**Hand-over note: visit to an equipment rental firm**

They hire machines to fruit and rice growers by the week and want a battery crop-spraying hexacopter that carries 10 L. Each unit sees a new pilot every few days and comes back muddy and knocked about. We plan 3,000 a year.

- **Lift:** take-off mass up to 30 kg, with thrust of at least twice the take-off weight for gusts.
- **Space:** it starts from a flatbed 2.4 m wide, blade tips included. On the road it must fit 1,000 x 650 x 750 mm, made ready by one person without tools.
- **Power:** they own the packs: 44.4 V, 16 Ah, 4.7 kg, 149 x 76 mm and 205 mm high plus a handle (151 x 78 mm at the lid). We may choose the plug. They want 8 minutes of hover fully loaded, with a fifth of the charge left.
- **Spray:** at least 4 L/min at 3 bar through the 110-015 flat-fan tips they stock. No dripping after shut-off.
- **Turnaround:** liquid and charge renewed within 2 minutes, without tools or spills. Chemicals are mixed at a bench away from the aircraft.
- **Knocks:** a level landing on one side of the gear at 3 g; 4 g shocks on farm tracks; spray gear that catches on crops and survives.
- **Cleaning:** hosed down after every hire.
- **Repair:** the depot changes a broken arm or leg within an hour, with ordinary hand tools.
- **Cost:** works cost up to EUR 2,200 without pack.

We build it ourselves, as a plastics moulder with a small metal shop. Our toolroom makes straight-pulling cores but no unscrewing ones, and we have no welder.

# The design

## What six rotors must lift

At 30 kg, twice the weight is 2 x 30 x 9.81 / 6 = 98 N a rotor. My mass estimate is 16.9 kg dry, so 26.9 kg with 10 L of water, which hovers at 44 N a rotor.

The blades sweep 650 mm. At 44 N the ideal power is 324 W. With a rotor efficiency of 0.66 at 3,600 rpm (377 rad/s), the torque is 324 / 0.66 / 377 = 1.3 N m, and 98 N needs 2.9 N m. A 150 rpm/V motor gives 0.064 N m/A x 55 A = 3.5 N m, which ends at about 118 N of thrust. I size the structure for 118 N.

The closest rotor axes stand 679 mm apart, which leaves 29 mm between tips. Blades of 700 mm would overlap.

## Getting 2.1 m into a 1 m space

| Fold | Result |
|---|---|
| All arms hang down | The side arms are 518 mm long and hinge at 453 and 497 mm: their rotors would end below ground |
| All arms fold level | Nose and tail arms would lie across the parked side arms |
| Side arms level, nose and tail down | Chosen |

Front arms fold back at z = 453 mm and rear arms forward at 497 mm, so parked tubes pass with 14 mm between them. The 388 mm nose and tail arms hang 21 mm clear of the ground. Their lift presses the tube into its trough, against the folding direction.

For the lock, a latch pin 23 mm from the pivot would turn 0.1 mm of play into 2.3 mm at a side rotor. Instead, stub and hinge end each carry half of a coarse 40 mm thread, and a 44 mm long sleeve nut screws over both and tightens on a cone. No tool is needed.

## A frame with a hole for the tank

| Question | Option | Verdict |
|---|---|---|
| Liquid | Fixed tank | Concentrate is poured over the aircraft, and filling holds up the flight |
| | Tank exchanged from above | Chosen: the next one is filled at the bench |
| Frame | Carbon plates, milled joints | Six hinges and four leg sockets to machine for each aircraft |
| | Two moulded frames on two beams | Chosen: every EUR 60,000 of mould cost adds EUR 20 a machine over one year |

The cost aim decides the second question. The tank's trunk passes between the beams, and its head rests on four rubber pads. Only its weight would hold it there, on the road and in flight, so a 25 mm strap runs over its handle and clicks into a buckle on each beam. The pack stands behind it.

With all rotors at full thrust, the front three bend each beam at its middle by 118 N x (2 x 392 + 692) mm / 2 = 87 N m. A 30 x 40 x 1.5 mm box, less its screw holes and rounded corners, has 2,110 mm3: 41 MPa, against a yield of about 240. Inner walls in both frames carry the nose and tail sockets back to the beams.

Outside its nut a side tube bears 118 N x 458 mm = 54 N m, or 59 MPa in a 30 x 27 mm section. Aluminium would hold too, at a quarter of its yield, but six such tubes weigh 0.46 kg more. I pay for carbon there and nowhere else. The moulded joint inboard takes up to 118 N x 518 mm = 61 N m; its stress when hot and damp, and its fatigue life, have to be worked out before release.

## Legs that hired pilots will bend

On one side at 3 g and 30 kg, each of two legs takes 440 N. Leaning 13.5 degrees, it bends at its socket by 440 N x 85 mm = 37 N m: 126 MPa in 18 x 1.5 mm tube. Without a welder, moulded tees clamp legs, crossbars and skids, so each tube changes singly.

## Spray gear that gives way

A 110-015 tip passes about 0.59 L/min at 3 bar. Six give 3.5 L/min, eight give 4.7, so four drops carry two each. The bought pump is rated at 5 L/min and 0.35 MPa. Each drop hangs from a silicone root that bends when struck. A hanging rear drop would block the front arm's path during folding, so the rear drops also swing up on a pivot, locked by an index plunger.

A dry-break coupling under the tank shuts both sides when parted. The nozzles have anti-drip valves.

## Pieces, materials, processes

| Pieces | Material | Process and what it asks |
|---|---|---|
| Frames, stubs, hinge ends, sockets, tees, arm clips, latch | PA6-GF30 | Injection moulding; draft, straight side cores, cross holes drilled later |
| Sleeve nuts; tank caps | PA6-GF30; PP | Moulded plain, threads turned, as we have no unscrewing cores |
| Shells | ASA | Injection moulding |
| Tank | HDPE | Blow moulding, 3 mm wall |
| Beams, legs, crossbars, skids | 6061-T6 | Sawn, drilled where needed, anodised |
| Battery tray, bay bar, pump mount | 5052-H32 | Laser-cut; tray and bar bent |
| Drop roots; rods | Silicone; PA6 | Pressed; sawn tube |
| Electronics plates | Phenolic laminate | Routed |

Bought: drive sets, folding propellers, carbon tubes, tank strap and buckles, pump, flow meter, couplings, nozzles, flight electronics and fasteners.

## 333 A past a compass

Six drives at 55 A plus pump and electronics draw 333 A for seconds. The battery plug bears 180 A steadily and 380 A for 30 s. The pack's contacts are female and sunk in sleeves. An 8 AWG pair runs through each beam in a plastic duct, clear of bolts and sawn ends. Drive leads run inside the arms.

The compass sits high in the nose. The nose drive's pair is twisted up to its plug, and the two rows of sockets oppose each other's fields. A mast would take the compass further away, but it would take the knocks of hire.

Suction hose is 12 mm and branch hose 8 mm. The rear hoses bow out to give slack for the swinging drops.

## Assembly and repair

1. Beams and ducts go into both frames; M4 bolts clamp leg socket, frame and beam together.
2. Clips, strap buckles, tray, latch and stubs; then legs, crossbars and skids.
3. Boards; then arms, with their drives and leads.
4. Drops, pump and hoses; electronics; shells.
5. Propellers, tank, pack, tank strap.

With the shell and any ear cover off, a broken arm comes away at its nut, pivot bolt, plugs and hose. Tube and hinge end are bonded, so they change as one.

## Check against the brief

| Target | Verdict |
|---|---|
| 10 L | About 10.5 L to the brim by estimate; to be measured |
| Up to 30 kg | 26.9 kg by estimate; to be weighed |
| Thrust twice the weight | 6 x 118 / 264 = 2.7 by calculation; to be tested |
| 2.4 m with blades | Met, 2.11 m |
| Folded 1,000 x 650 x 750 mm | Met, about 860 x 540 x 665 mm, with hose loops tucked in |
| One person, no tools | Met by design: nuts, plungers and clips work by hand, but only in a fixed order: rear drops up, rear arms, front arms, then rear drops down; to be tried with muddy threads |
| 8 minutes, a fifth left | 0.8 x 16 Ah / 75 A = 10 minutes; to be tested |
| 4 L/min at 3 bar | 4.7 L/min at the tips if they get 3 bar; the pump's pressure at that flow and the hose losses are to be tested |
| No dripping | Anti-drip valves; to be tested |
| 2-minute turnaround, no spill | Tank and pack lift out by hand; to be timed with both straps |
| 3 g on one side | Legs 126 MPa, skids 440 N x 97 mm / 296 mm3 = 144 MPa, both under the yield of about 240; moulded sockets and tees to be tested |
| 4 g on tracks | Tank: when full, it pulls each end of its strap with 11.1 kg x 4 x 9.81 / 2 = 218 N, and I specify strap and buckles for 500 N; to be tested at 4 g with a full tank. Missed for the pack: its latch relies partly on friction at the claw, and is to be tested wet and muddy, so before release a second quick-release strap must take the pack's 4 g load of 184 N. Where that strap's ends can hold has to be worked out, as the leads cross the pack's left side and the bay leaves 3 mm behind it; the model doesn't have it. Gear: 30 kg x 4 x 9.81 / 4 = 294 N a leg, under the landing's 440 N. Parked arms: the side arms' clips are to be tested; only weight and pivot friction keep the nose and tail arms on their stops, so each needs a catch, not yet drawn |
| Struck spray gear | To be tested |
| Hosing down | Sealed front shell, varnished boards, drains; to be tested |
| Arm or leg within an hour | To be timed |
| 3,000 a year | Moulds and sawn tube suit it; capacity to be confirmed |
| EUR 2,200 | Not costed; moulded joints, sawn tube and bought drives serve it, but quotes and labour have to be added up before moulds are ordered |

Weak spots that stay open:
- A 3 g landing on one corner would bend a skid, and perhaps its leg. The brief names only a level one; the firm has to be asked whether corners count, which would take thicker tube.
- The pack behind the tank loads the rear rotors more: 4.7 kg x 128 mm / 16.9 kg shifts the empty machine's balance by up to 36 mm, less what the pump and electronics in front offset; the balance is to be weighed.
- I estimate that the frames let the nose and tail rotors rise 11 to 14 mm at full thrust; to be tested.
- The compass has no mast, so its error at full current must be measured.
- There is no stop button on the aircraft: the radio stops the motors, and the battery plug isolates them. Nobody can safely reach that plug between turning rotors, so the radio's stop must be proven first, also for a lost signal on the ground.
- The tank's strap comes off whole, so a pilot can lose it or leave it off. A spare goes with each machine, but a tether must also keep the strap aboard, and a switch in each buckle must block the start while either is open; neither is drawn.

design.py (build123d, millimetres) builds the pieces and their assembly, and ends with product, the parts list, where each made piece names the folder of its shop programs. Its other words: bodies: what moves as one, the first standing still; joins: how the copies of a body hold; joints: a tree, each at 0 in the pose drawn; stops: copies that meet at the end of a range; cables: drawn only; order: each copy with the way it comes from, and how far; show: about six seconds of the product at work; limbs: a latch, tab or flap that bends as part of its piece; carries: the load of its use; yearly: how many are made in a year; spec: the ratings, loads, sizes and flows of such a product; drives: what moves each axis; tools: tool points with their payload; balances: it walks, flies, swims or balances. Part 1 of 5:

FILE: design.py
"""Crop-spraying hexacopter, 10 L, with plug-in tank and battery. +x is its right side, +y its nose."""
from functools import cache
from math import asin, cos, degrees, hypot, radians, sin, tan

from build123d import *


# Mouldings
WALL, RIB, DRAFT = 3, 1.8, 0.6
SLIT, FIT, LEAD_IN = 1.5, 0.1, 0.5  # clamp slit, play of a seat, chamfer at its mouth
SEAT_PLAY, BEAM_PLAY, CRUSH_RIB = 0.15, 0.3, 0.8  # a side, round a stub and a beam; crush ribs of that width take it up
M3_CLEAR, M4_CLEAR, M6_CLEAR = 3.4, 4.5, 6.2
STEEL_WASHER = 0.8
PILOT_3, PILOT_4, INSERT_D, INSERT_LONG = 2.3, 3.1, 4, 6

# Side beams
BEAM_X, BEAM_Z, BEAM_END = 98, 441, 128
BEAM_WIDE, BEAM_HIGH, BEAM_WALL = 30, 40, 1.5
BEAM_TOP = BEAM_Z + BEAM_HIGH / 2
DUCT, DUCT_WALL = (15, 36.5), 1  # keeps the leads off the bolts, screws and sawn ends
LEG_Y, LEG_BOLT = 105, (10, 18)
LEG_BOLTS = [(sx * LEG_BOLT[0], sy * LEG_BOLT[1]) for sx in (-1, 1) for sy in (-1, 1)]
SOCKET_TOP, SOCKET_RIBS = BEAM_TOP + 4, BEAM_TOP + 16
LOCATOR_LONG, LOCATOR_TAB, LOCATOR_SCREW, LOCATOR_KEY = 26, 2.5, 6, 8.5

# Frames: the right half of each plan at the height of the rear rim, and how far each side leans
BODY_HALF, GAP_HALF, KNEE_Y, KEEL_Z = 117, 76, 172, 415
FRONT_RIM, REAR_RIM, RIM_RISE = 481, 520, 27
FRONT_PLAN = [(BODY_HALF, GAP_HALF), (BODY_HALF, KNEE_Y), (87, 259), (0, 284)]
FRONT_LEANS = [DRAFT, DRAFT, 20]
REAR_PLAN = [(BODY_HALF, -GAP_HALF), (BODY_HALF, -KNEE_Y), (105, -207), (60, -216), (50, -239), (0, -246)]
REAR_LEANS = [DRAFT, DRAFT, DRAFT, 12, 10]
BELLY_HALF, BELLY_Z, DECK_Z, WELL_Z = 78, 439, 448, 427  # the pump's recess, the floor over it, the cable wells
REAR_FLOOR, RAMP_Y = 450, (-134, -162)
BELLY_LAND_Y, BELLY_LAND = 186, [(44, 5.5), (49, 10), (75, 10)]  # the waisted band across the belly, as (x, half its width)
DRAIN_D, FRONT_DRAIN, REAR_DRAIN = 3, (89, 141), (98, -136)  # at the lowest point of each well
DECK_DRAIN = (70, BELLY_LAND_Y)  # the girders wall the deck in; it drains through the band's trough, beside the board
BAY_HALF, BAY_BACK = 77, -170
# Inner walls that carry the nose and tail sockets back to the beams, as (from, to, top)
FRONT_GIRDERS = [((20, 222), (106, 203), 494), ((80, 209), (80, 130), 476.5), ((20, 244), (63, 212.5), 492)]
REAR_GIRDERS = [((20, -207), (108, -198), 514), ((76, -200), (79, -215), 513), ((40, -205), (79, -171), 472), ((20, -206), (27, -171), 470)]
GIRDER = 2.6
FRONT_SHELL_SCREWS = [(106, 105, 482), (91, 193, 495), (47, 261, 531)]
REAR_SHELL_SCREWS = [(106, -105, 495), (76, -200, REAR_RIM), (35, -229, REAR_RIM)]
SHELL_WALL = 2
PEAK = (52, 156, 586)
FRONT_SHELL_FACETS = [
    [(117, 76, 481), (117, 172, 481), PEAK],
    [(117, 172, 481), (86.5, 262, 527), PEAK],
    [(86.5, 262, 527), (0, 292.5, 542.5), PEAK],
    [(117, 76, 481), (0, 76, 481), (0, 152, 586)],
    [(0, 0, 583), (50, 0, 583), (0, 150, 583)],
]
REAR_SHELL_TOP, HUMP_TOP, FLANGE_TOP = 540, 551, 528
HUMP_PLAN = [(63, -190), (57, -215), (48, -237), (0, -244)]
PLUG_WELL = (48, -198, 524)  # half width, back and floor of the finger room round the battery plug
SEAL, SEAL_GAP = 1.5, 1  # the foam strip on the front rim, free and squeezed

# Arms: hinge station, heading, roll that turns the pivot to the folding side, length to the rotor
FRONT_ARM_Z, REAR_ARM_Z, END_ARM_Z = 453, 497, 477
HINGE_X, HINGE_Y, SWEEP, SIDE_ARM = 143, 181, 24, 518
NOSE_Y, TAIL_Y, END_ARM = 304, -290, 388  # hinged here, a hanging arm clears the ground by 21
ARMS = {
    "front right": ((HINGE_X, HINGE_Y, FRONT_ARM_Z), SWEEP, 180, SIDE_ARM),
    "front left": ((-HINGE_X, HINGE_Y, FRONT_ARM_Z), 180 - SWEEP, 0, SIDE_ARM),
    "rear left": ((-HINGE_X, -HINGE_Y, REAR_ARM_Z), 180 + SWEEP, 180, SIDE_ARM),
    "rear right": ((HINGE_X, -HINGE_Y, REAR_ARM_Z), -SWEEP, 0, SIDE_ARM),
    "nose": ((0, NOSE_Y, END_ARM_Z), 90, -90, END_ARM),
    "tail": ((0, TAIL_Y, END_ARM_Z), -90, -90, END_ARM),
}
TUBE_D, TUBE_BORE, TUBE_START, TUBE_PAST = 30, 27, 0.5, 19  # bore and depths in the sockets
SIDE_FOLD, END_FOLD = 90 + SWEEP, 90

# Folding joint: x along the arm, y toward the pivot, z along the pivot
PIVOT, KNUCKLE_R, JOINT_HALF = 23, 7, 18
JOINT_SKIN = JOINT_HALF + WALL
END_RIBS = END_ARM_Z + JOINT_SKIN + 5
THREAD_D, THREAD_PITCH, THREAD = 40, 5, (13, 30)  # half of it on the stub, half on the hinge end
THREAD_DEEP, THREAD_FLAT, THREAD_PLAY, NUT_RELIEF = 1.6, 1.7, 0.15, (28, 35.5)
CONE = [(18.25, 39), (17.6, 50)]  # each further quarter turn of the nut closes it by 0.15
NUT_START = THREAD[0] + 3  # the nut's mouth stays clear of the stub's root and the ear, so that it tightens on the cone
COLLAR_END, NUT_END, NUT_D, NUT_RIBS, NUT_TURNS = 60, 60, 45, 20, 8
NUT_LUG, NUT_SEAM = (27.5, 7), 1.2  # reach and width of its two lugs, and the seam down each
TUBE_PIN, COLLAR_GUSSET = 38, (9, 5)
SIDE_SHANK, SHANK_FLANK, CABLE_WAY = 26, 13.5, -2
STUB_BOLTS = [(u, v) for u in (-7, -20) for v in (-13.5, 9.5)]
END_FORK, END_NECK, END_SHANK = 22, 42, 82
CHEEK_LAP = 18  # the cheeks run back so far along the shank's lower flange, which takes the pivot's pull
END_SCREWS = [(-END_NECK - deep, side) for deep, side in ((13.5, -1), (32.5, -1), (23, 1))]  # along the stub; from above (-1) or below (1)
FOLD_STOP, STOP_BUSH = (-5, PIVOT + 26), (18, 36.2)  # a hanging arm lies on this rubber bush
EAR_PLAN = [(10, -22), (10, 27), (3, 33), (-50, 41.2), (-30.5, -2.4), (-27.5, -39.7)]
EAR_WELL = [(-16, 22), (-16, 33.3), (-45.3, 37.8), (-34.3, 13)]
MAST_SEAT = (-9, -2)
EAR_COVER, REAR_EAR_BOTTOM = 2, 466
COVER_SCREWS = [(MAST_SEAT[0] + u, MAST_SEAT[1]) for u in (-10, 10)]
TEE_BOSS = (-31, 22)
REAR_TEE_SEAT, TEE_LUG_WIDE, TEE_PILOT = (128, -152, 459), 8, 12
CLIP_Y, CLIP_Z, CLIP_WIDE, CLIP_JAW, CLIP_WRAP = 93, 441, 16, 3.3, 27  # the jaws reach that many degrees past the tube's middle
CLIP_SCREWS = [(dy, dz) for dy in (-11, 11) for dz in (-12, 12)]
PARKED_X = HINGE_X + PIVOT * sin(radians(SWEEP)) + PIVOT

# Drives, measured from where the rotor's axis crosses the tube's
BELL_D, BELL_Z, STATOR_D, STATOR_Z, COIL_HEAD = 75, (45, 72), 62, (48, 66), 2.5
BOX_Z, BOX_TAIL, BOX_HALF, LID_TOP = (16, 36), 62, 26, 40
CLAMP_X, CLAMP_SCREWS, CLAMP_SCREW_Z, CLAMP_LUG = (-30, 28), (-16, 0, 16), -22.5, 6
BOX_FLOOR, LAMP_BACK, LEAD_WINDOW = BOX_Z[0] + 2, CLAMP_X[1] - 3, 17  # the leads rise into the box between the tube's end and the lamp
PHASE_D, PHASE_R = 2.6, 23.5  # the three phase leads pass the lid under the coils
PHASE_LEADS = [(PHASE_R * cos(radians(a)), PHASE_R * sin(radians(a))) for a in (-30, 0, 30)]
BEARING_Z, SHAFT_D, HUB_CIRCLE = (43, 60), 10, 8  # 6900 bearings
HUB_SCREWS = [(HUB_CIRCLE * cos(radians(a)), HUB_CIRCLE * sin(radians(a))) for a in range(45, 360, 90)]
BLADE_Z, BLADE_ROOT, BLADE_PIVOT, WASHER, HUB_POST = 90, (20, 6), 24, 1.6, 12
SHOULDER, SHOULDER_THREAD, SHOULDER_SEAT = (6, 16), (5, 9.5), 3  # ISO 7379, seated that deep in the hub; a blade pulls with 2.1 kN at full speed
BLADE_SPRING = (12, 8.5, 2)  # a wave spring as fitted, 4.3 free
HUB_SEAT, HUB_SHELF, HUB_PLATE = BELL_Z[1] + 5, BLADE_Z - BLADE_ROOT[1] / 2 - WASHER, 3
HUB_TOP = HUB_SHELF - SHOULDER_SEAT + SHOULDER[1] - HUB_PLATE
PROPELLER_D = 650
BLADE_TIP = PROPELLER_D / 2 - BLADE_PIVOT
BLADE_ROWS = [  # from the pivot: chord, thickness, pitch angle, rise, trail
    (13, 18, 5, 0, 0, 0), (24, 20, 5, 6, 0, 0), (50, 36, 5, 18, 0, 4), (90, 54, 4.6, 19, 1, 9), (135, 49, 3.8, 14, 4, 8),
    (190, 39, 3, 11, 8, 6), (245, 29, 2.2, 8, 12, 4), (285, 20, 1.6, 7, 16, 4), (BLADE_TIP, 11, 1.2, 7, 18, 6)]
BLADE_SWING = 180 - degrees(asin((HUB_POST + BLADE_ROOT[0] / 2) / BLADE_PIVOT))
PEAK_THRUST = 118  # newtons, each rotor
PROPELLERS = [(-43, -1), (-45, -1), (-43, 1), (47, 1), (-43, 1), (-52, -1)]  # heading; 1 turns anticlockwise

# Landing gear
LEG_D, BAR_D, GEAR_WALL, LEG_LEAN = 18, 16, 1.5, 13.5
FOAM_D, FOAM_LONG, SKID_HALF, BAR_Z = 32, 158, 281, 178
SKID_Z = FOAM_D / 2
SOCKET_BASE, SOCKET_LONG, LEG_START, LIMIT_SCREW = 4.5, 46, 8, 15
SOCKET_LUGS, SOCKET_LUG_OUT, SOCKET_LUG = (28, 40), 16.6, 4.25
TEE_WALL, TEE_RUN, TEE_BRANCH, TEE_STOP, TEE_LUG_AT, TEE_LUG = 2.5, 32, 34, 13, 29, 3.5
TEE_RUN_BORE = LEG_D - 0.1  # under the through tube's size, so that the screws squeeze it before the branch bottoms
LEG_REACH = (KEEL_Z - SKID_Z) / cos(radians(LEG_LEAN))
LEG_LONG = LEG_REACH - LEG_START - TEE_STOP
SKID_X = BEAM_X + LEG_REACH * sin(radians(LEG_LEAN))
BAR_X = BEAM_X + (KEEL_Z - BAR_Z) * tan(radians(LEG_LEAN))

# Tank
TANK_WALL, TANK_BLEND, TANK_FLOOR, TANK_SEAT = 3, 1.5, 142, BEAM_TOP + 6
TRUNK_FACETS = [
    [(79, 0, 467), (79, 50, 467), (76, 0, 142)],
    [(0, 55, 467), (79, 55, 467), (0, 54, 142)],
    [(0, -69, 467), (79, -69, 467), (0, -67, 142)],
    [(0, 0, TANK_FLOOR), (0, 50, TANK_FLOOR), (76, 0, TANK_FLOOR + 3)],
    [(0, 0, 500), (0, 50, 500), (50, 0, 500)],
]
HEAD_FACETS = [
    [(0, 0, TANK_SEAT), (0, 50, TANK_SEAT), (50, 0, TANK_SEAT)],
    [(113, 0, 467), (113, 50, 467), (113, 0, 540)],
    [(0, -72, 467), (113, -72, 467), (0, -72, 600)],
    [(0, 72, 481), (113, 70, 481), (0, 148, 586)],
    [(0, 156, 580), (60, 154, 580), (0, 156, 600)],
    [(0, 154, 592), (60, 154, 590), (0, 62, 622)],
    [(0, 50, 622), (60, 50, 620), (0, -71, 610)],
    [(113, -71, 560), (113, 100, 552), (66, 50, 620)],
    [(113, 96, 517), (113, 96, 560), (58, 154, 590)],
]
PANEL = [(96, 562), (34, 610), (-58, 596), (-58, 512), (62, 500)]  # the sunk field in each cheek
PANEL_FLOOR = [(400, 0), (400, 106), (553, 106), (617, 59), (617, 0)]  # as (z, x)
GROOVE_X, KEY_FLANK = 73, 20
GROOVE = [(30, 100), (30, 146), (13, 182), (10.8, BEAM_TOP - 2.5)]  # half its width and z: a funnel at the foot, 0.8 of play at the seat
HANDLE_PATH, HANDLE = [(48, 605), (31, 654), (-56, 652), (-58, 595)], (28, 19)
NECK_AT, NECK_TILT, NECK_D, NECK_HIGH = (0, 102, 609), 18, 95, 30
NECK_BORE = NECK_D - 2 * TANK_WALL
CAP_D, CAP_SKIRT, GASKET = 108, 19, 1.6
OUTLET_Y, OUTLET_D, OUTLET_BORE, OUTLET_Z, OUTLET_SKIRT, OUTLET_CAP_D = -4, 52, 40, 126, 17, 64
CAP_PITCH, CAP_THREAD, CAP_PLAY, CAP_TURNS = 4, 1.8, 0.3, 2
CAP_FLANK, NECK_CREST, CAP_GROOVE, CAP_RELIEF = 15, 1.2, 1.6, 6
OUTLET_BOSS, STRAINER_STEM, VALVE_THREAD = 10, 7.5, (20, 1.5)
VALVE_MOUTH, VALVE_BORE, PLUG_SHOULDER = OUTLET_BOSS + 12, 14, 10
TANK_PAD_Y = 45
STRAP, STRAP_GAP, STRAP_OUT = (25, 2), 2, 520  # its webbing, how far it stands off the beams, and its way off, clear of a lifted tank
STRAP_X = BEAM_X + BEAM_WIDE / 2 + STRAP_GAP
STRAP_PATH = [(STRAP_X, BEAM_Z), (STRAP_X, 557), (70, 619.5), (14.5, 663.4)]  # up the cheek, over the shoulder and the handle
BUCKLE_EAR, BUCKLE_SCREWS = 2.5, [(-19.5, 0), (19.5, 0)]  # at the beam's middle height, where it bends least

# Battery and its bay
BATTERY, BATTERY_LID, BATTERY_Y = (149, 76, 205), 1, -128
BATTERY_GLAND = (20, 190, 2)  # where the leads leave its left side, and how far the gland stands out
TRAY_Z, TRAY_TOP, SHEET = 401, 494, 2
TRAY_LIP, LIP_ANGLE = 19, 65  # the lips flare, and lead the pack in
TRAY_HALF, TRAY_NUT_X = BAY_HALF + 0.25, BAY_HALF + WALL + 0.36
TRAY_SCREWS, TRAY_SCREW_Z = (-110, -146), 487
TRAY_SLOT, TRAY_SLOT_PITCH = (28, 7), (46, 20)
BAY_BAR, BAY_BAR_Z, BAY_BAR_SCREWS = (224, 22, 2), 503, (-104, -90, 90, 104)
BAY_BAR_KNEE, BAY_BAR_CRANK = 75.5, 9.5
BATTERY_PAD, BATTERY_PAD_X, PAD_RAMP = (30, 22, 5), 44, 6  # the pack squeezes them by 0.8
LATCH_WIDE, LATCH_LEAF, LATCH_ROOT = 54, 3, 22  # the latch's leaf stands between tank and pack, and springs from so far above the bar's middle
LATCH_REACH, LATCH_TIP, LATCH_PLAY = 12.5, 1.5, 0.8  # its claw: out from the leaf, thick at the tip, clear of the pack's lid
LATCH_UNDERCUT, LATCH_RAMP, LATCH_OPEN = 8, 30, 8  # degrees: under the claw, of the lead-in, and as a thumb bends it
LATCH_SCREWS, LATCH_PEG = [(-9, 0), (9, 0)], 5
COUNTERSINK = 6.8  # ISO 10642 M3

# Spray system
DROP_FROM_ROTOR, HOSE_CLIP_AT, DROP_SIDE = (85, 85, 215, 215), (192, 192, 139, 139), 36
ADAPTER_LONG, ADAPTER_SCREWS, ADAPTER_LUG, ROOT_SCREW = 39, [(-10, 22), (10, 22)], 2.7, 14.5
ROOT_D, ROOT_Z, ROOT_BOLT_Z = 19, (-1.5, -8.5, -52), -42
ROD_D, ROD_WALL, ROD_Z = 14, 2, (-28, -148)  # wall and ends
FORK_TEE_Z, FORK_FACE, NOZZLE_HALF, NOZZLE_STEM, EYE_Z = -129, 10.5, 70, 16, (-162, -182)
NOZZLE_PITCH, EYE_D = 1.5, NOZZLE_STEM + 5.4
DROP_PIVOT_Z, KNUCKLE_BOLT, DROP_RAISED, DROP_YIELD = 13, 4, 90, 45  # a rear drop swings up on a pivot, to let the front arm pass
DROP_CHEEK, DROP_BOSS, INDEX_R, INDEX_THREAD, INDEX_PIN = 4, 10, 12, (8, 1), (4, 5)  # an index plunger locks it up or down
HOSE_D, SUCTION_D, FITTING_R, FITTING_ARM, FITTING_EYE = 8, 12, 7, 19, 12
HOSE_DROP = 22  # a hose's centre under its arm's
HOSE_BOW = (80, 90, 62)  # slack for a rear drop's swing: before the adapter, beside the arm, over the tee
PUMP, PUMP_Y, PUMP_PLATE = (123, 76, 52), 112, 2
PUMP_Z = BELLY_Z - PUMP_PLATE - PUMP[2] / 2
PUMP_BOSSES, PUMP_SCREWS = [(40, 154), (40, 208)], [(10, 145), (10, 199)]
COUPLING_Y, BRACKET_SCREW, COUPLING_SCREW = 68, (20, 100), 5.5
TANK_RAMP, METER_LONG = 36, 52

# Electronics, under the shells
STACK = [(sx * 40, y) for sx in (-1, 1) for y in (109, 181)]
BOARD, BOARD_Y, BOARD_Z, BOARD_THICK, BOARD_CORNER = (138, 96), 146, DECK_Z + 6, 2, 4
SOCKET_X, SOCKET_YS, TERMINAL_YS = 58, (187, 177, 167, 115, 105), (144, 131)  # plus and minus stand as close as their boots allow
SPACER, STANDOFF, PLATE, PLATE_HALF = 8, 30, 2, 46
LOWER_PLATE_Z = BOARD_Z + BOARD_THICK + SPACER
UPPER_PLATE_Z = LOWER_PLATE_Z + PLATE + STANDOFF
ROUND_TRAY_Y, ROUND_TRAY_Z, ROUND_TRAY_D = 239, (508, 538), 48  # the stem holds the compass close under the shell, clear of the power leads
TRAY_KEY, TRAY_PEG = 2, (0, 19)  # they point the compass at the nose
CONTROLLER, RADIO, HUB, POWER_MODULE = (66, 44, 16), (36, 46, 13), (28, 44, 11), (24, 44, 14)
SIGNAL_PLUG, SIGNAL_PITCH, SIGNAL_DEEP = (8, 4.5), 10, 3
GROMMET_AT, GROMMET, ANTENNA_AT = (58, 89), (24, 11), (60, 226)
PLUG_BOARD, PLUG_BOARD_AT, PLUG_BOARD_SCREW = (66, 22), (0, -185, 518), (27, 4)
UNDER_PLUG_BOARD = (PLUG_BOARD_SCREW[0], PLUG_BOARD_AT[1] + PLUG_BOARD_SCREW[1], PLUG_BOARD_AT[2])
MAIN_PLUG, MAIN_PITCH, MAIN_PIN, MAIN_BODY, MAIN_CUP = (34, 16), 17, 8.2, 6.5, 10
MAIN_CONTACT, MAIN_SLEEVE = (7, 6), (10, 7)  # diameter and length of the frame's pins, and of the sleeves round the pack's contacts


# ---------------------------------------------------------------- features that the pieces share
CUT = Mode.SUBTRACT
ALONG_X = Plane.YZ  # sketch axes y, z
ALONG_Y = Plane(origin=(0, 0, 0), x_dir=(0, 0, 1), z_dir=(0, 1, 0))  # sketch axes z, x


def slope(angle):
    return tan(radians(angle))


def box(x0, x1, y0, y1):
    return [(x0, y0), (x1, y0), (x1, y1), (x0, y1)]


def centred(wide, long, x=0, y=0):
    return box(x - wide / 2, x + wide / 2, y - long / 2, y + long / 2)


def both_sides(half):
    """A symmetric outline or pattern from its right half."""
    return [*half, *((-p[0], *p[1:]) for p in half[::-1] if p[0])]


def inset(outline, by):
    """The outline with its sides moved inward, all by one size or each by its own."""
    sides = list(zip(outline, outline[1:] + outline[:1]))
    turn = 1 if sum(a[0] * b[1] - a[1] * b[0] for a, b in sides) > 0 else -1
    lines = []
    for (a, b), size in zip(sides, by if isinstance(by, list) else [by] * len(sides)):
        long = turn * hypot(b[0] - a[0], b[1] - a[1])
        nx, ny = (a[1] - b[1]) / long, (b[0] - a[0]) / long
        lines.append((nx, ny, nx * a[0] + ny * a[1] + size))
    return [((c * e - b * f) / (a * e - b * d), (a * f - c * d) / (a * e - b * d))
            for (a, b, c), (d, e, f) in zip(lines[-1:] + lines, lines)]


def drawn(outline, plane, r=0):
    with BuildSketch(plane) as sketch:
        Polygon(*outline, align=None)
        if r:
            fillet(sketch.vertices(), r)
    return sketch.sketch


def drafted(sketch, plane, high, taper, mode):
    """Extrudes a sketch off its plane, and leans its sides in by the taper."""
    with BuildPart() as prism:
        extrude(sketch, high, dir=plane.z_dir)
        if taper:
            sides = prism.faces().filter_by(lambda face: abs(face.normal_at().dot(plane.z_dir)) < 0.5)
            draft(sides, Plane(plane.origin, z_dir=plane.z_dir * high), taper)
    add(prism.part, mode=mode)


def pad(outline, z0, z1, taper=0, r=0, on=Plane.XY, mode=Mode.ADD):
    """An outline with corner radius r, extruded from z0 to z1; it narrows toward z1 by the taper."""
    drafted(drawn(outline, on.offset(z0), r), on.offset(z0), z1 - z0, taper, mode)


def slab(outline, half, taper=1, r=0, on=Plane.XY, mode=Mode.ADD):
    """A pad to both sides of a parting plane."""
    for side in (1, -1):
        pad(outline, 0, side * half, taper, r, on, mode)


def posts(centres, d, z0, z1, taper=0, on=Plane.XY, mode=Mode.ADD):
    """Round bosses or holes, d across at z0, that narrow toward z1 by the taper."""
    high, way = abs(z1 - z0), Rot(X=0 if z1 > z0 else 180)
    upright = (Align.CENTER, Align.CENTER, Align.MIN)
    with Locations(*[on.location * Pos(x, y, z0) * way for x, y in centres]):
        if taper:
            Cone(d / 2, d / 2 - high * slope(taper), high, align=upright, mode=mode)
        else:
            Cylinder(d / 2, high, align=upright, mode=mode)


def holes(centres, d, z0, z1, taper=0, on=Plane.XY):
    posts(centres, d, z0, z1, taper, on, CUT)


def oblong(long, wide, z0, z1, taper=0, on=Plane.XY, at=(0, 0), turn=0, mode=Mode.ADD):
    """A round-ended pad or slot."""
    with BuildSketch(on.offset(z0)) as slot:
        with Locations(at):
            SlotOverall(long, wide, rotation=turn)
    drafted(slot.sketch, on.offset(z0), z1 - z0, taper, mode)


def turned(profile, on=Plane.XY, mode=Mode.ADD):
    """A profile of (radius, height), revolved about the plane's normal."""
    revolve(drawn(profile, Plane(on.origin, on.x_dir, -on.y_dir)), Axis(on.origin, on.z_dir), mode=mode)


def rib(a, b, z0, z1, thick=RIB, mode=Mode.ADD):
    """A wall from a to b, rooted at z0, and `thick` at its free edge z1."""
    side = Vector(a[1] - b[1], b[0] - a[0]).normalized() * (thick / 2 + abs(z1 - z0) * slope(DRAFT))
    corners = [Vector(a) - side, Vector(b) - side, Vector(b) + side, Vector(a) + side]
    pad([(p.X, p.Y) for p in corners], z0, z1, DRAFT, mode=mode)


def waffle(outline, mouth, floor, xs=(), ys=(), bosses=(), boss_d=8):
    """The pockets that leave a grid of ribs at xs and ys, and bosses, inside an outline."""
    with BuildPart() as pockets:
        pad(outline, mouth, floor, DRAFT)
        for x in xs:
            rib((x, -300), (x, 300), floor, mouth, mode=CUT)
        for y in ys:
            rib((-300, y), (300, y), floor, mouth, mode=CUT)
        if bosses:
            holes(bosses, boss_d, mouth, floor, -DRAFT)
    return [pocket for pocket in pockets.solids() if pocket.volume > 14 * abs(floor - mouth)]


def faceted(facets, inside, r, wall=0):
    """A symmetric convex body from the facets of its right half, edges rounded to r; with a wall, its room."""
    with BuildPart() as body:
        with Locations(inside):
            Box(700, 700, 700)
        for facet in facets:
            for side in (1, -1):
                a, b, c = (Vector(side * x, y, z) for x, y, z in facet)
                normal = (b - a).cross(c - a).normalized()
                normal *= 1 if normal.dot(a - Vector(inside)) > 0 else -1
                if side == 1 or abs(normal.X) > 1e-6:
                    split(bisect_by=Plane(a - normal * r, z_dir=normal), keep=Keep.BOTTOM)
        offset(amount=r - wall, kind=Kind.ARC)
    return body.part


def grip_ribs(count, r0, r1, wide, z0, z1, on=Plane.XY):
    """Ribs for the fingers round a nut or cap."""
    with BuildPart() as one:
        pad(box(r0, r1, -wide / 2, wide / 2), z0, z1, 1)
    add([on.location * Rot(Z=360 * k / count) * one.part for k in range(count)])


def tube(d, bore, z0, z1, on=Plane.XY):
    turned(box(bore / 2, d / 2, z0, z1), on)


O = [(0, 0)]


# ---------------------------------------------------------------- frames
def plan_at(plan, leans, z, wall=0):
    """A frame's whole outline at height z, outside or inside its wall."""
    return inset(both_sides(plan), [(REAR_RIM - z) * slope(a) + wall / cos(radians(a)) for a in [*leans, *leans[::-1], DRAFT]])


def flank_x(z):
    return BODY_HALF - (REAR_RIM - z) * slope(DRAFT)


def above_rim(by):
    return [(y, z + by) for y, z in ABOVE_RIM]


ABOVE_RIM = [(0, FRONT_RIM), (KNEE_Y, FRONT_RIM), (KNEE_Y + 200, FRONT_RIM + 200 * slope(RIM_RISE)), (KNEE_Y + 200, 680), (0, 680)]


@cache
def front_hull(wall=0):
    """The front frame's tub, run on past its rim; with a wall, the room in it."""
    floor = WELL_Z - WALL + wall if wall else KEEL_Z
    deck = DECK_Z - WALL + wall if wall else BELLY_Z
    with BuildPart() as hull:
        loft([drawn(plan_at(FRONT_PLAN, FRONT_LEANS, z, wall), Plane.XY.offset(z)) for z in (floor, 550)], ruled=True)
        pad(centred(2 * (BELLY_HALF + wall), 700), KEEL_Z - 1, deck, DRAFT, mode=CUT)
    return hull.part


@cache
def rear_hull(wall=0):
    """The rear frame's tub round the battery bay; with a wall, the room in it."""
    under = [(0, KEEL_Z), (RAMP_Y[0], KEEL_Z), (RAMP_Y[1], REAR_FLOOR), (-300, REAR_FLOOR), (-300, 380), (0, 380)]
    bay = inset(box(-BAY_HALF, BAY_HALF, BAY_BACK, 0), -wall + 5 * slope(DRAFT))
    with BuildPart() as hull:
        loft([drawn(plan_at(REAR_PLAN, REAR_LEANS, z, wall), Plane.XY.offset(z)) for z in (KEEL_Z - 1, REAR_RIM + wall)], ruled=True)
        pad(inset(under, -wall), -150, 150, on=ALONG_X, mode=CUT)
        pad(bay, REAR_RIM + 5, KEEL_Z - 5, -DRAFT, mode=CUT)
    return hull.part


def beam_block(end):
    """The plan of the right beam's socket in the front (end = 1) or rear (-1) frame."""
    return box(BELLY_HALF + 1.5, BODY_HALF - 1.5, end * (GAP_HALF + 2), end * (BEAM_END + 3.5))


@cache
def beam_seat(end, reach=GAP_HALF - 1):
    """What a side core takes out of a beam's socket."""
    mouth = Plane((BEAM_X, 0, BEAM_Z), x_dir=(1, 0, 0), z_dir=(0, end, 0))
    with BuildPart() as seat:
        pad(inset(centred(BEAM_WIDE, BEAM_HIGH), -BEAM_PLAY), BEAM_END, reach, -DRAFT, on=mouth)
        for wide, play in ((7, SEAT_PLAY), (CRUSH_RIB, 0)):  # lands without draft, on which the bolts grip the beam, and a crush rib on each
            ramp = [(BEAM_END, play), (GAP_HALF + 7, play), (GAP_HALF + 1, play + 1.5), (BEAM_END, play + 1.5)]
            for x in (BEAM_X - LEG_BOLT[0], BEAM_X + LEG_BOLT[0]):
                for side in (-1, 1):
                    pad([(end * y, BEAM_Z + side * (BEAM_HIGH / 2 + z)) for y, z in ramp], x - wide / 2, x + wide / 2, on=ALONG_X, mode=CUT)
        pad(centred(24, 28, 0, -end * 3.5), BEAM_END - 1, BEAM_END + 4, 1, 3, on=mouth)  # cable window
    return seat.part


def beam_coring(end):
    """Seat, bolt holes and the pockets between the ribs of a beam's socket."""
    centres = [(BEAM_X + x, end * LEG_Y + y) for x, y in LEG_BOLTS]
    with BuildPart() as bolts:
        posts(centres, M4_CLEAR, KEEL_Z, SOCKET_TOP)
    ribs = [end * (LEG_Y + y) for y in (-10, 0, 10)]
    above = waffle(inset(beam_block(end), [2.7, 2.2, 2.7, 2.7]), SOCKET_RIBS, SOCKET_TOP, [BEAM_X], ribs)
    below = waffle(centred(33.4, 51, BEAM_X - 1, end * LEG_Y), KEEL_Z, KEEL_Z + 3, [BEAM_X - LEG_BOLT[0], BEAM_X + LEG_BOLT[0]], ribs[1:2], centres, 8.4)
    return [beam_seat(end), bolts.part, *above, *below]


def shank_taper():
    """The side stubs' wedge with its lead-in, seen across the pivot."""
    steps = [(-SIDE_SHANK - 1, 1 + LEAD_IN), (LEAD_IN - SIDE_SHANK, 0), (THREAD[0], 0)]
    return both_sides([(JOINT_HALF - FIT + x * slope(DRAFT) - less, x) for x, less in steps])


def ear(bottom, top, tee_bosses=()):
    """A side hinge's ear in the joint's coordinates, z up: well, bolt and screw holes, ribs above and below."""
    skin = JOINT_SKIN
    field = [(7.5, -19.5), (7.5, 25.8), (2, 30.6), (-43.5, 37.6), (-25.5, -2.4), (-23, -34.5)]
    with BuildPart() as part:
        pad(EAR_PLAN, top, bottom, DRAFT)
        add(waffle(inset(field, [0.6, 0.6, 0.6, -1.5, -1, 0.6]), bottom, -skin, [-13.5], [-19.5, -7.5, 3.5, 15], tee_bosses), mode=CUT)
        add(waffle(field, top, skin, [-13.5], [-19.5, -7.5, 3.5, 15], COVER_SCREWS, 7), mode=CUT)
        pad(EAR_WELL, skin + 6, -JOINT_HALF, DRAFT, mode=CUT)
        for side in (1, -1):
            pad([(2.5, -20.5), (-25.2, -20.5), (-24.1, -34.8), (2.5, -22.9)], side * (skin + 20), side * 1.25, DRAFT, mode=CUT)
        for side in (1, -1):  # flats that keep the pivot's nut from turning
            pad(box(-2.5, 2.5, PIVOT + side * 5.1, PIVOT + side * 8.5), 1 - skin, -skin - 3, 1)
        if tee_bosses:
            holes(tee_bosses, 4.5, -JOINT_HALF, bottom + 15, 1)
            holes(tee_bosses, PILOT_4 + 0.2, bottom, bottom + 13, 1)
        holes(COVER_SCREWS, PILOT_3, top, top - 7.5)
        holes(STUB_BOLTS, M3_CLEAR, -skin, skin)
        holes([(0, PIVOT)], M6_CLEAR, -skin, skin)
    return part.part


@cache
def ear_socket(reach=25):
    """What the side core takes out of an ear: the stub's seat, the knuckle's room and the cable window."""
    out = Plane((-SIDE_SHANK, CABLE_WAY, 0), x_dir=(0, 0, 1), z_dir=(1, slope(SWEEP), 0))  # square to the body's flank
    near, far, knuckle = SHANK_FLANK + FIT, -JOINT_HALF - FIT, -13
    plan = [(-SIDE_SHANK, far), (11, far), (11 + reach, far + reach * slope(SWEEP)), (reach, 45 + (reach - knuckle) * slope(SWEEP)), (knuckle, 45),
            (knuckle, near + (SIDE_SHANK + knuckle) * slope(SWEEP + 1)), (-SIDE_SHANK, near)]
    with BuildPart() as room:
        pad(plan, -30, 30)
        pad(both_sides([(JOINT_HALF - FIT + SEAT_PLAY + x * slope(DRAFT), x) for x in (-40, 200)]), -40, 200, on=ALONG_Y, mode=Mode.INTERSECT)
        pad(centred(34.6, 24.6), 6, -14, 1, 1.5, on=out)
    return room.part


def at_ear(shape, end):
    """A shape in the joint's coordinates, brought to the right front (end = 1) or right rear (-1) ear."""
    rear = Pos(HINGE_X, -HINGE_Y, FRONT_ARM_Z if end > 0 else REAR_ARM_Z) * Rot(Z=-SWEEP) * shape
    return rear.mirror(Plane.XZ) if end > 0 else rear


def end_block(hinge_y):
    """The plan of the socket for the nose or tail stub."""
    end = 1 if hinge_y > 0 else -1
    return box(-JOINT_SKIN - 1, JOINT_SKIN + 1, hinge_y - end * (END_SHANK + WALL + 0.6), hinge_y - end * (END_NECK - 0.5))


@cache
def end_seat(hinge_y, reach=0):
    """What a side core takes out of that socket: the shoulder's face, the seat and the cable window."""
    axis = Plane((0, hinge_y, END_ARM_Z), x_dir=(1, 0, 0), z_dir=(0, hinge_y, 0))
    with BuildPart() as seat:
        pad(inset(centred(2 * JOINT_HALF, 2 * JOINT_HALF), -SEAT_PLAY), -END_NECK, -END_SHANK - 0.3, DRAFT, on=axis)
        pad(box(-JOINT_SKIN - 2, JOINT_SKIN + 2, -axis.z_dir.Y * (JOINT_HALF + 1.5), axis.z_dir.Y * 45), -END_NECK, reach, -1, on=axis)
        pad(centred(24, 24), -END_SHANK + 1, -END_SHANK - 4, 1, 4, on=axis)
    return seat.part


def end_coring(hinge_y, bottom, ribs_from):
    end = 1 if hinge_y > 0 else -1
    ribs = [hinge_y - end * (END_NECK + y) for y in (18.5, 27.5)]
    with BuildPart() as screws:
        for u, side in END_SCREWS:
            posts([(0, hinge_y + end * u)], M3_CLEAR, END_ARM_Z, END_ARM_Z - side * JOINT_SKIN)
    field = both_sides([(x, hinge_y - end * y) for x, y in ((19, END_SHANK + 0.5), (19, ribs_from + 2.5), (0, ribs_from))])
    above = waffle(field, END_RIBS, END_ARM_Z + JOINT_SKIN, [-7, 7], ribs)
    return [end_seat(hinge_y), screws.part, *above, *waffle(inset(end_block(hinge_y), 3.4), bottom, END_ARM_Z - JOINT_SKIN, [-7, 7], ribs)]


def insert_boss(x, y, top, foot, cored=False):
    """A boss for an M3 heat-set insert; a tall one stands on a wider foot."""
    with BuildPart() as boss:
        posts([(x, y)], 7.6, top, foot, -DRAFT)
        if cored:
            posts([(x, y)], 10.4, top - 9, foot, -DRAFT)
    return boss.part


def insert_bore(x, y, top, cored_from=None, cored_to=None):
    """That boss's hole; a tall one is cored from below, or on down from the hole."""
    with BuildPart() as bore:
        posts([(x, y)], INSERT_D, top, top - INSERT_LONG - 1)
        if cored_from:
            posts([(x, y)], 6, top - 12, cored_from, -DRAFT)
        if cored_to:
            posts([(x, y)], 3.8, top, cored_to, DRAFT)
    return bore.part


def clip_screws(end):
    """Where a parking clip's screws enter a frame's flank, as (y, z)."""
    return [(end * CLIP_Y + dy, CLIP_Z + dz) for dy, dz in CLIP_SCREWS]


def front_ribs():
    with BuildPart() as ribs:
        for a, b, top in (((20, 250), (74, 235), 490), ((73.5, 236), (79.5, 209), 478), ((47, 242.5), (47, 290), 516),
                          ((72, 235.5), (90, 262), 506), ((76.5, 222), (112, 222), 496), ((91, 193), (115, 201), 455)):
            rib(a, b, WELL_Z - 1, top, 1.5)
        for a, b, top in FRONT_GIRDERS:
            rib(a, b, WELL_Z - 1, top, GIRDER)
        add(insert_boss(*FRONT_SHELL_SCREWS[2], 470, True))
        pad(end_block(NOSE_Y), BELLY_Z, END_RIBS, DRAFT)
        pad(box(-26.5, 26.5, NOSE_Y - END_NECK - 3.5, NOSE_Y), BELLY_Z, END_RIBS - 3, DRAFT)  # hood over the stub's neck
        add(front_hull(WALL / 2), mode=Mode.INTERSECT)
    return ribs.part


@cache
def cover_seat():
    """The room over a front ear, in which its cover lies."""
    top = FRONT_RIM - EAR_COVER
    with BuildPart() as room:
        pad([(flank_x(top) - 0.1, 123), (flank_x(top) - 0.1, KNEE_Y - 0.2), (104, 208), (170, 208), (170, 123)], top, REAR_RIM, -1)
    return room.part


BELLY_BAND = both_sides([(x, BELLY_LAND_Y + side * half) for side in (1, -1) for x, half in BELLY_LAND[::side]])


@cache
def moulded_front_frame():
    deck = [(-10, GAP_HALF + 4), (BELLY_HALF - 0.5, GAP_HALF + 4), (BELLY_HALF - 0.5, 228.4), (22, 243.8), (22, 218), (-10, 218)]
    well = [(80.5, 132.8), (113.3, 132.8), (113.3, 171.5), (98.3, 214.6), (80.5, 219.7)]
    tapped = [*PUMP_BOSSES, BRACKET_SCREW]
    on_socket, in_well, on_nose = FRONT_SHELL_SCREWS
    under_tray, (on_deck, on_band) = (0, ROUND_TRAY_Y, ROUND_TRAY_Z[0]), [(x, y, BOARD_Z) for x, y in STACK[2:]]
    with BuildPart() as openings:
        oblong(*GROMMET, DECK_Z - WALL - 1, DECK_Z, at=GROMMET_AT)
        posts([ANTENNA_AT], 6.2, DECK_Z - WALL - 1, DECK_Z)
        posts([FRONT_DRAIN], DRAIN_D, WELL_Z - WALL - 1, WELL_Z)
        posts(tapped, PILOT_4, BELLY_Z, BELLY_Z + 8.5)
    with BuildPart() as knobs:
        posts(tapped, 7, DECK_Z, DECK_Z + 1.5, 5)
        pad(beam_block(1), KEEL_Z + 1, SOCKET_RIBS, DRAFT)
    with BuildPart() as land:
        pad(BELLY_BAND, BELLY_Z, DECK_Z - 1, -DRAFT)
    with BuildPart() as land_coring:
        pad(inset(BELLY_BAND, 2.5), BELLY_Z + WALL, DECK_Z, -DRAFT)
        posts([DECK_DRAIN], DRAIN_D, BELLY_Z, BELLY_Z + WALL)
    with BuildPart() as frame:
        add(front_hull())
        pad(ABOVE_RIM, -150, 150, on=ALONG_X, mode=CUT)
        add(cover_seat(), mode=CUT)
        pad(end_block(NOSE_Y), END_RIBS, BELLY_Z, DRAFT)
        add(at_ear(ear(KEEL_Z - FRONT_ARM_Z, FRONT_RIM - EAR_COVER - FRONT_ARM_Z, [TEE_BOSS]), 1))
        add(front_hull(WALL), mode=CUT)
        add([front_ribs(), knobs.part])
        add([at_ear(ear_socket(), 1), *beam_coring(1), *end_coring(NOSE_Y, BELLY_Z, END_NECK + 2), openings.part,
             *waffle(deck, BELLY_Z, DECK_Z - WALL, [0, 20, 40], range(100, 210, 18), tapped),
             *waffle(well, KEEL_Z, WELL_Z - WALL, [98], [149, 164, 179])], mode=CUT)
        add(land.part)
        add(land_coring.part, mode=CUT)
        add([insert_boss(*on_socket, SOCKET_TOP - 1), insert_boss(*in_well, WELL_Z - 1, True), insert_boss(*under_tray, END_ARM_Z + JOINT_SKIN - 1),
             insert_boss(*on_deck, DECK_Z - 1), insert_boss(*on_band, BELLY_Z)])
        rib((0, ROUND_TRAY_Y - 3), (0, ROUND_TRAY_Y - 6), END_RIBS - 6, under_tray[2], TRAY_KEY)
        rib((0, ROUND_TRAY_Y - 4.1), (0, ROUND_TRAY_Y - 5.8), under_tray[2], under_tray[2] + 1.6, TRAY_KEY - 0.05)  # keys the round tray
        add([insert_bore(*on_socket, cored_to=SOCKET_TOP), insert_bore(*in_well, WELL_Z - WALL - 1), insert_bore(*on_nose, END_ARM_Z),
             insert_bore(*under_tray, cored_to=END_ARM_Z + JOINT_SKIN), insert_bore(*on_deck), insert_bore(*on_band, cored_to=BELLY_Z + WALL)], mode=CUT)
        split(bisect_by=Plane.YZ)
        mirror(about=Plane.YZ)
    return frame.part


def flank_holes(end):
    """Holes that are drilled in a frame after moulding, as (mouth, direction, diameter, depth)."""
    drilled = [((side * flank_x(z), y, z), (-side, 0, 0), PILOT_3, 5) for side in (1, -1) for y, z in clip_screws(end)]
    if end < 0:
        drilled += [((side * (BAY_HALF + 0.3), y, TRAY_SCREW_Z), (side, 0, 0), M3_CLEAR, 5) for side in (1, -1) for y in TRAY_SCREWS]
        drilled += [((x, -GAP_HALF - 0.2, BAY_BAR_Z), (0, -1, 0), M3_CLEAR, 5) for x in BAY_BAR_SCREWS]
    return drilled


def drilled_frame(moulding, end):
    with BuildPart() as drills:
        for mouth, way, d, deep in flank_holes(end):
            posts(O, d, -1, deep, on=Plane(mouth, z_dir=way))
    with BuildPart() as frame:
        add(moulding)
        add(drills.part, mode=CUT)
    return frame.part


def make_front_frame():
    return drilled_frame(moulded_front_frame(), 1)


def rear_ribs():
    with BuildPart() as ribs:
        for a, b, top in (((20, -221), (62, -221), 508), ((35, -221), (35, -250), 508), ((38, -168), (38, -221), 458),
                          ((60, -168), (60, -219), 458)):
            rib(a, b, KEEL_Z + 10, top, 1.5)
        for a, b, top in REAR_GIRDERS:
            rib(a, b, REAR_FLOOR, top, GIRDER)
        add(insert_boss(*REAR_SHELL_SCREWS[2], REAR_FLOOR, True))
        pad(end_block(TAIL_Y), REAR_FLOOR, END_RIBS, DRAFT)
        add(rear_hull(WALL / 2), mode=Mode.INTERSECT)
    return ribs.part


@cache
def moulded_rear_frame():
    on_socket, in_well, on_tail = REAR_SHELL_SCREWS
    with BuildPart() as frame:
        add(rear_hull())
        pad(end_block(TAIL_Y), END_RIBS - 3, REAR_FLOOR, DRAFT)
        add(at_ear(ear(REAR_EAR_BOTTOM - REAR_ARM_Z, REAR_RIM - REAR_ARM_Z), -1))
        x, y, z = REAR_TEE_SEAT
        pad(box(BODY_HALF - 2, x - FIT, y - TEE_LUG_WIDE / 2, y + TEE_LUG_WIDE / 2), z - 5, REAR_ARM_Z - JOINT_SKIN + 1, -DRAFT)  # lug for the hose tee
        pad(box(BODY_HALF + 0.5, x - WALL, y - 1.6, y + 1.6), REAR_ARM_Z - JOINT_HALF, z + 4.5, DRAFT, mode=CUT)
        holes([(y, z)], PILOT_4 + 0.2, x, x - TEE_PILOT, 1, ALONG_X)
        add(rear_hull(WALL), mode=CUT)
        pad(beam_block(-1), KEEL_Z + 1, SOCKET_RIBS, DRAFT)
        add(rear_ribs())
        holes([REAR_DRAIN], DRAIN_D, KEEL_Z, KEEL_Z + 11, 1)
        add([at_ear(ear_socket(), -1), *beam_coring(-1), *end_coring(TAIL_Y, REAR_FLOOR, END_NECK + 9)], mode=CUT)
        add([insert_boss(*on_socket, SOCKET_TOP - 1), *(insert_boss(*at, REAR_FLOOR + 1, True) for at in (in_well, UNDER_PLUG_BOARD))])
        add([insert_bore(*on_socket, cored_to=SOCKET_TOP), *(insert_bore(*at, REAR_FLOOR) for at in (in_well, on_tail, UNDER_PLUG_BOARD))], mode=CUT)
        split(bisect_by=Plane.YZ)
        mirror(about=Plane.YZ)
    return frame.part


def make_rear_frame():
    return drilled_frame(moulded_rear_frame(), -1)

def make_side_beam():
    """About its own middle; +x is outboard."""
    with BuildPart() as beam:
        pad(centred(BEAM_HIGH, BEAM_WIDE), -BEAM_END, BEAM_END, r=2, on=ALONG_Y)
        pad(inset(centred(BEAM_HIGH, BEAM_WIDE), BEAM_WALL), -BEAM_END, BEAM_END, r=0.5, on=ALONG_Y, mode=CUT)
        holes([(x, end * LEG_Y + y) for x, y in LEG_BOLTS for end in (1, -1)], M4_CLEAR, -BEAM_HIGH, BEAM_HIGH)
        holes([(LOCATOR_SCREW - BEAM_WIDE / 2, 0)], PILOT_3, -BEAM_HIGH, BEAM_HIGH)
        holes([(y, z - BEAM_Z) for end in (1, -1) for y, z in clip_screws(end)], PILOT_3, BEAM_WIDE / 2 - 2, BEAM_WIDE, on=ALONG_X)
        holes(BUCKLE_SCREWS, PILOT_3, BEAM_WIDE / 2 - 2, BEAM_WIDE, on=ALONG_X)
    return beam.part


def make_beam_duct():
    """Lies on the beam's floor, between its two rows of bolts."""
    with BuildPart() as duct:
        pad(centred(*DUCT[::-1]), -BEAM_END, BEAM_END, on=ALONG_Y)
        pad(inset(centred(*DUCT[::-1]), DUCT_WALL), -BEAM_END, BEAM_END, on=ALONG_Y, mode=CUT)
    return duct.part


# ---------------------------------------------------------------- shells and covers
def screw_wells(screws, skin, rim=0):
    """Sunk seats for a shell's screws, inside its skin."""
    with BuildPart() as wells:
        for x, y, z in both_sides(screws):
            posts([(x, y)], 10, z, z + 60, -1)
        add(skin, mode=Mode.INTERSECT)
    add(wells.part)
    for x, y, z in both_sides(screws):
        if z < rim:
            posts([(x, y)], 10, z, rim, -1)
        holes([(x, y)], 6.6, z + SHELL_WALL, z + 70, -1)
        holes([(x, y)], M3_CLEAR, z, z + SHELL_WALL)


@cache
def front_canopy(wall=0):
    return faceted(FRONT_SHELL_FACETS, (0, 170, 520), 4, wall)


def make_front_shell():
    with BuildPart() as shell:
        add(front_canopy())
        add(front_canopy(SHELL_WALL), mode=CUT)
        pad(above_rim(SEAL_GAP), -150, 150, on=ALONG_X, mode=Mode.INTERSECT)
        screw_wells(FRONT_SHELL_SCREWS, front_canopy(SHELL_WALL / 2))
    return shell.part


def make_shell_seal():
    """A strip stuck all round the front frame's rim."""
    with BuildPart() as seal:
        add(front_hull())
        add(front_hull(WALL), mode=CUT)
        pad(ABOVE_RIM, -150, 150, on=ALONG_X, mode=Mode.INTERSECT)
        pad(above_rim(SEAL), -150, 150, on=ALONG_X, mode=CUT)
    return seal.part


@cache
def rear_canopy(wall=0):
    """The rear shell as a solid: two ridges beside the bay, a hump over the tail and a flange on each ear."""
    ear_plan = [(p.X, p.Y) for p in ((Pos(HINGE_X, -HINGE_Y) * Rot(Z=-SWEEP) * Pos(u, v)).position for u, v in EAR_PLAN)]
    flange = [*ear_plan[:4], (95, ear_plan[3][1]), (90, -200), ear_plan[5]]
    with BuildPart() as canopy:
        for outline, top, lean in ((both_sides(REAR_PLAN), REAR_SHELL_TOP, 28), (both_sides(HUMP_PLAN), HUMP_TOP, 16),
                                   (flange, FLANGE_TOP, 30), ([(-x, y) for x, y in flange], FLANGE_TOP, 30)):
            pad(inset(outline, wall / cos(radians(lean))), REAR_RIM, top - wall, lean)
        pad(inset(box(-BAY_HALF, BAY_HALF, BAY_BACK, 0), -wall), REAR_RIM, HUMP_TOP + 1, -3, mode=CUT)
        half, back, floor = PLUG_WELL
        pad(inset(box(-half, half, back, 0), -wall), floor - wall, HUMP_TOP + 1, -3, 4 + wall, mode=CUT)  # it drains into the bay
    return canopy.part


def make_rear_shell():
    with BuildPart() as shell:
        add(rear_canopy())
        add(rear_canopy(SHELL_WALL), mode=CUT)
        screw_wells(REAR_SHELL_SCREWS, rear_canopy(SHELL_WALL / 2), REAR_RIM)
        socket, floor = Plane.XY.shift_origin((0, PLUG_BOARD_AT[1])), PLUG_WELL[2]
        pad(inset(keyed(*MAIN_PLUG), -2), floor, floor + 2, 3, on=socket)  # a collar keeps water off the socket's gasket
        pad(inset(keyed(*MAIN_PLUG), -0.4), floor - SHELL_WALL, floor + 2, -1, on=socket, mode=CUT)
    return shell.part


COVER_PLAN = [*EAR_PLAN[:3], (-46.3, 40.6), (-27.3, -2.4), (-24.3, -38.2)]


def make_left_ear_cover():
    """With the blanked seat for a positioning mast."""
    with BuildPart() as cover:
        pad(COVER_PLAN, 0, EAR_COVER, 5, 2)
        oblong(30, 13, EAR_COVER, EAR_COVER + 1, 5, at=MAST_SEAT)
        posts([MAST_SEAT], 11, EAR_COVER + 1, EAR_COVER + 2.5, 5)
        holes([MAST_SEAT], 8, 0, 2.5, 5)
        holes(COVER_SCREWS, M3_CLEAR, 0, EAR_COVER + 1)
    return cover.part


def make_right_ear_cover():
    with BuildPart() as cover:
        add(make_left_ear_cover())
        mirror(about=Plane.XZ, mode=Mode.REPLACE)
    return cover.part


BEHIND_FLANK = [(0, 0), (0, flank_x(0)), (700, flank_x(700)), (700, 0)]


def parking_clip(arm_z):
    """Holds a folded arm whose axis lies at arm_z; drawn on the right flank, about y = 0."""
    low, high, thick = CLIP_Z - 18, CLIP_Z + 36, WALL + 0.12
    r = TUBE_D / 2
    mouth = r * cos(radians(CLIP_WRAP))
    root = min(arm_z, high - 10)
    web_foot = low + WALL if arm_z > high else root - 8  # under jaws that stand above the plate, the web runs down past both rows of screws
    with BuildPart() as clip:
        slab([(low, BEAM_X), (high, BEAM_X), (high, flank_x(high) + thick), (low, flank_x(low) + thick)], 16, DRAFT, on=ALONG_Y)
        pad(BEHIND_FLANK, -20, 20, on=ALONG_Y, mode=CUT)
        for edge in (-1, 1):
            a, b = root + edge * 8, arm_z + edge * 4
            slab([(a - 1.2, BODY_HALF + 1), (a + 1.2, BODY_HALF + 1), (b + 1.2, PARKED_X - r + 1), (b - 1.2, PARKED_X - r + 1)], CLIP_WIDE / 2, on=ALONG_Y)
        slab([(web_foot, BODY_HALF + 1), (root + 8, BODY_HALF + 1), (arm_z + 4, PARKED_X - r + 1), (arm_z - 4, PARKED_X - r + 1)], 1, 0, on=ALONG_Y)
        for side in (1, -1):
            posts([(arm_z, PARKED_X)], TUBE_D + 2 * CLIP_JAW, 0, side * CLIP_WIDE / 2, DRAFT, ALONG_Y)
            holes([(arm_z, PARKED_X)], TUBE_D, 0, side * CLIP_WIDE / 2, -DRAFT, ALONG_Y)
        throat = PARKED_X + r * sin(radians(CLIP_WRAP))
        pad(box(arm_z - 20, arm_z + 20, throat + 0.4, throat + 20), -10, 10, on=ALONG_Y, mode=CUT)
        for edge in (-1, 1):  # flared lips lead the tube in
            lip = [(mouth + 0.1, throat), (mouth + 3.5, throat + 7), (mouth + 3.5 + CLIP_JAW, throat + 6.4), (mouth + 0.1 + CLIP_JAW, throat - 0.6)]
            slab([(arm_z + edge * z, x) for z, x in lip], CLIP_WIDE / 2, DRAFT, on=ALONG_Y)
        holes([(dy, CLIP_Z + dz) for dy, dz in CLIP_SCREWS], M3_CLEAR, BODY_HALF - 2, BODY_HALF + 4, on=ALONG_X)
    return clip.part


def make_front_clip():
    return parking_clip(REAR_ARM_Z)


def make_rear_clip():
    return parking_clip(FRONT_ARM_Z)


def locator_key(wall=0):
    """The key, pointed upward so that it finds the tank's groove; with a wall, its hollow."""
    half, deep = LOCATOR_LONG / 2, LOCATOR_KEY - LOCATOR_TAB
    outline = both_sides([(half, -19), (half, 2), (4, 21)])
    leans = [KEY_FLANK, 35, 55, 35, KEY_FLANK, KEY_FLANK]
    with BuildPart() as key:
        loft([drawn(inset(outline, [out * slope(a) + wall / cos(radians(a)) for a in leans]), ALONG_X.offset(-LOCATOR_TAB - out))
              for out in (-LOCATOR_TAB if wall else 0, deep - wall)], ruled=True)
    return key.part


def make_tank_locator():
    """Straddles a beam's inner face (x = 0); its key runs in the tank's groove."""
    high = BEAM_HIGH + 2 * (LOCATOR_TAB + (LOCATOR_TAB + LOCATOR_SCREW) * slope(DRAFT))
    with BuildPart() as locator:
        pad(centred(LOCATOR_LONG, high), -LOCATOR_TAB, 11, DRAFT, on=ALONG_X)
        pad(centred(2 * LOCATOR_LONG, BEAM_HIGH), 0, 12, -DRAFT, on=ALONG_X, mode=CUT)
        for side in (1, -1):
            pad([(0, side * LOCATOR_LONG / 2), (12, side * 6.5), (12, side * LOCATOR_LONG / 2)], -30, 30, mode=CUT)
        add(locator_key())
        add(locator_key(WALL), mode=CUT)
        holes([(LOCATOR_SCREW, 0)], M3_CLEAR, -30, 30)
    return locator.part


# ---------------------------------------------------------------- battery bay
TRAY_DEEP = BATTERY[1] / 2 - 0.5  # half the floor, at the middle of the sheet
TRAY_RELIEF = 5
LATCH_HOLES = [(LATCH_SCREWS, M3_CLEAR), (O, LATCH_PEG + 0.4)]  # in the bay bar


def countersunk(centres, plane, thick):
    """Holes for M3 screws whose heads lie flush in the plane."""
    with Locations(*[plane.location * Pos(at) for at in centres]):
        CounterSinkHole(M3_CLEAR / 2, COUNTERSINK / 2, thick + 1, 90)


def make_battery_tray():
    """Underside at z = 0, about the battery's axis."""
    flat_x, flat_y, mid = TRAY_HALF - TRAY_RELIEF, TRAY_DEEP - TRAY_RELIEF, SHEET / 2
    upright = [(TRAY_HALF - mid, TRAY_TOP - TRAY_Z), (TRAY_HALF - mid, mid)]
    lip = [(TRAY_DEEP + TRAY_LIP * cos(radians(LIP_ANGLE)), mid + TRAY_LIP * sin(radians(LIP_ANGLE))), (TRAY_DEEP, mid)]
    with BuildPart() as tray:
        for plane, half, wide in ((Plane.XZ, upright, flat_y), (Plane.YZ, lip, flat_x)):
            with BuildLine(plane) as path:
                FilletPolyline(*both_sides(half), radius=1.5 * SHEET)
            with BuildSketch(Plane(path.line @ 0, x_dir=plane.z_dir, z_dir=path.line % 0)):
                Rectangle(2 * wide, SHEET)
            sweep()
        with BuildSketch():
            with GridLocations(*TRAY_SLOT_PITCH, 3, 3):
                SlotOverall(*TRAY_SLOT)
        extrude(amount=SHEET, mode=CUT)
        for side in (1, -1):
            face = Plane((side * (TRAY_HALF - SHEET), 0, TRAY_SCREW_Z - TRAY_Z), x_dir=(0, 1, 0), z_dir=(-side, 0, 0))
            countersunk([(y - BATTERY_Y, 0) for y in TRAY_SCREWS], face, SHEET)
    return tray.part


def make_bay_bar():
    """Its ends lie on z = 0; its middle is cranked in toward the battery."""
    long, wide, thick = BAY_BAR
    half = [(long / 2, thick / 2), (BAY_BAR_KNEE, thick / 2), (BAY_BAR_KNEE - BAY_BAR_CRANK, thick / 2 - BAY_BAR_CRANK)]
    with BuildPart() as bar:
        with BuildLine(Plane.XZ):
            FilletPolyline(*both_sides(half), radius=1.5 * thick)
        with BuildSketch(ALONG_X.offset(long / 2)):
            Rectangle(wide, thick, align=(Align.CENTER, Align.MIN))
        sweep()
        countersunk([(x, 0) for x in BAY_BAR_SCREWS], Plane.XY.offset(thick), thick)
        for centres, d in LATCH_HOLES:
            holes(centres, d, -BAY_BAR_CRANK, thick - BAY_BAR_CRANK)
    return bar.part


def latch_seat(reach):
    """What a side core takes out of the latch's foot: a channel for the bay bar, round a peg, and the screw holes."""
    r, high = LATCH_PEG / 2, BAY_BAR[2]
    with BuildPart() as room:
        pad(centred(2 * LATCH_WIDE, BAY_BAR[1] + 2 * SEAT_PLAY), 0, reach, -3, on=Plane.XZ)
        turned([(0, 0), (r, 0), (r - FIT, high - LEAD_IN), (r - FIT - LEAD_IN, high), (0, high)], Plane.XZ, CUT)
        posts(LATCH_SCREWS, M3_CLEAR, 0, -LATCH_LEAF, on=Plane.XZ)
    return room.part


def make_battery_latch():
    """A sprung hook, about the middle of the bay bar's front face. Its lip under the bar takes the pull, and only the claw's tip meets the lid."""
    _, bar_wide, bar_thick = BAY_BAR
    lip, back = bar_wide / 2 + WALL, -bar_thick - WALL
    front, tip = back + LATCH_LEAF, back - LATCH_REACH
    claw = TRAY_Z + SHEET + BATTERY[2] + LATCH_PLAY - BAY_BAR_Z
    top = claw + LATCH_TIP + LATCH_REACH / slope(LATCH_RAMP)
    head = [(back, top), (tip, claw + LATCH_TIP), (tip, claw), (back, claw + LATCH_REACH * slope(LATCH_UNDERCUT))]
    foot = [(back, LATCH_ROOT - 3), (-bar_thick, lip), (-bar_thick, -lip), (LATCH_LEAF, -lip), (LATCH_LEAF, lip - 1), (front, LATCH_ROOT - 2)]
    with BuildPart() as latch:
        with BuildSketch(ALONG_X) as profile:
            Polygon(*head, *foot, (front, top), align=None)
            fillet(profile.vertices().sort_by(Axis.X)[2:], WALL / 2)
        for side in (1, -1):
            drafted(profile.sketch, ALONG_X, side * LATCH_WIDE / 2, DRAFT, Mode.ADD)
        slab(inset([head[0], head[1], head[3]], [2.5, 2.5, 0]), LATCH_WIDE / 2, -DRAFT, WALL / 2, ALONG_X, CUT)  # the head is cored
        add(latch_seat(bar_thick + 1), mode=CUT)
    return latch.part
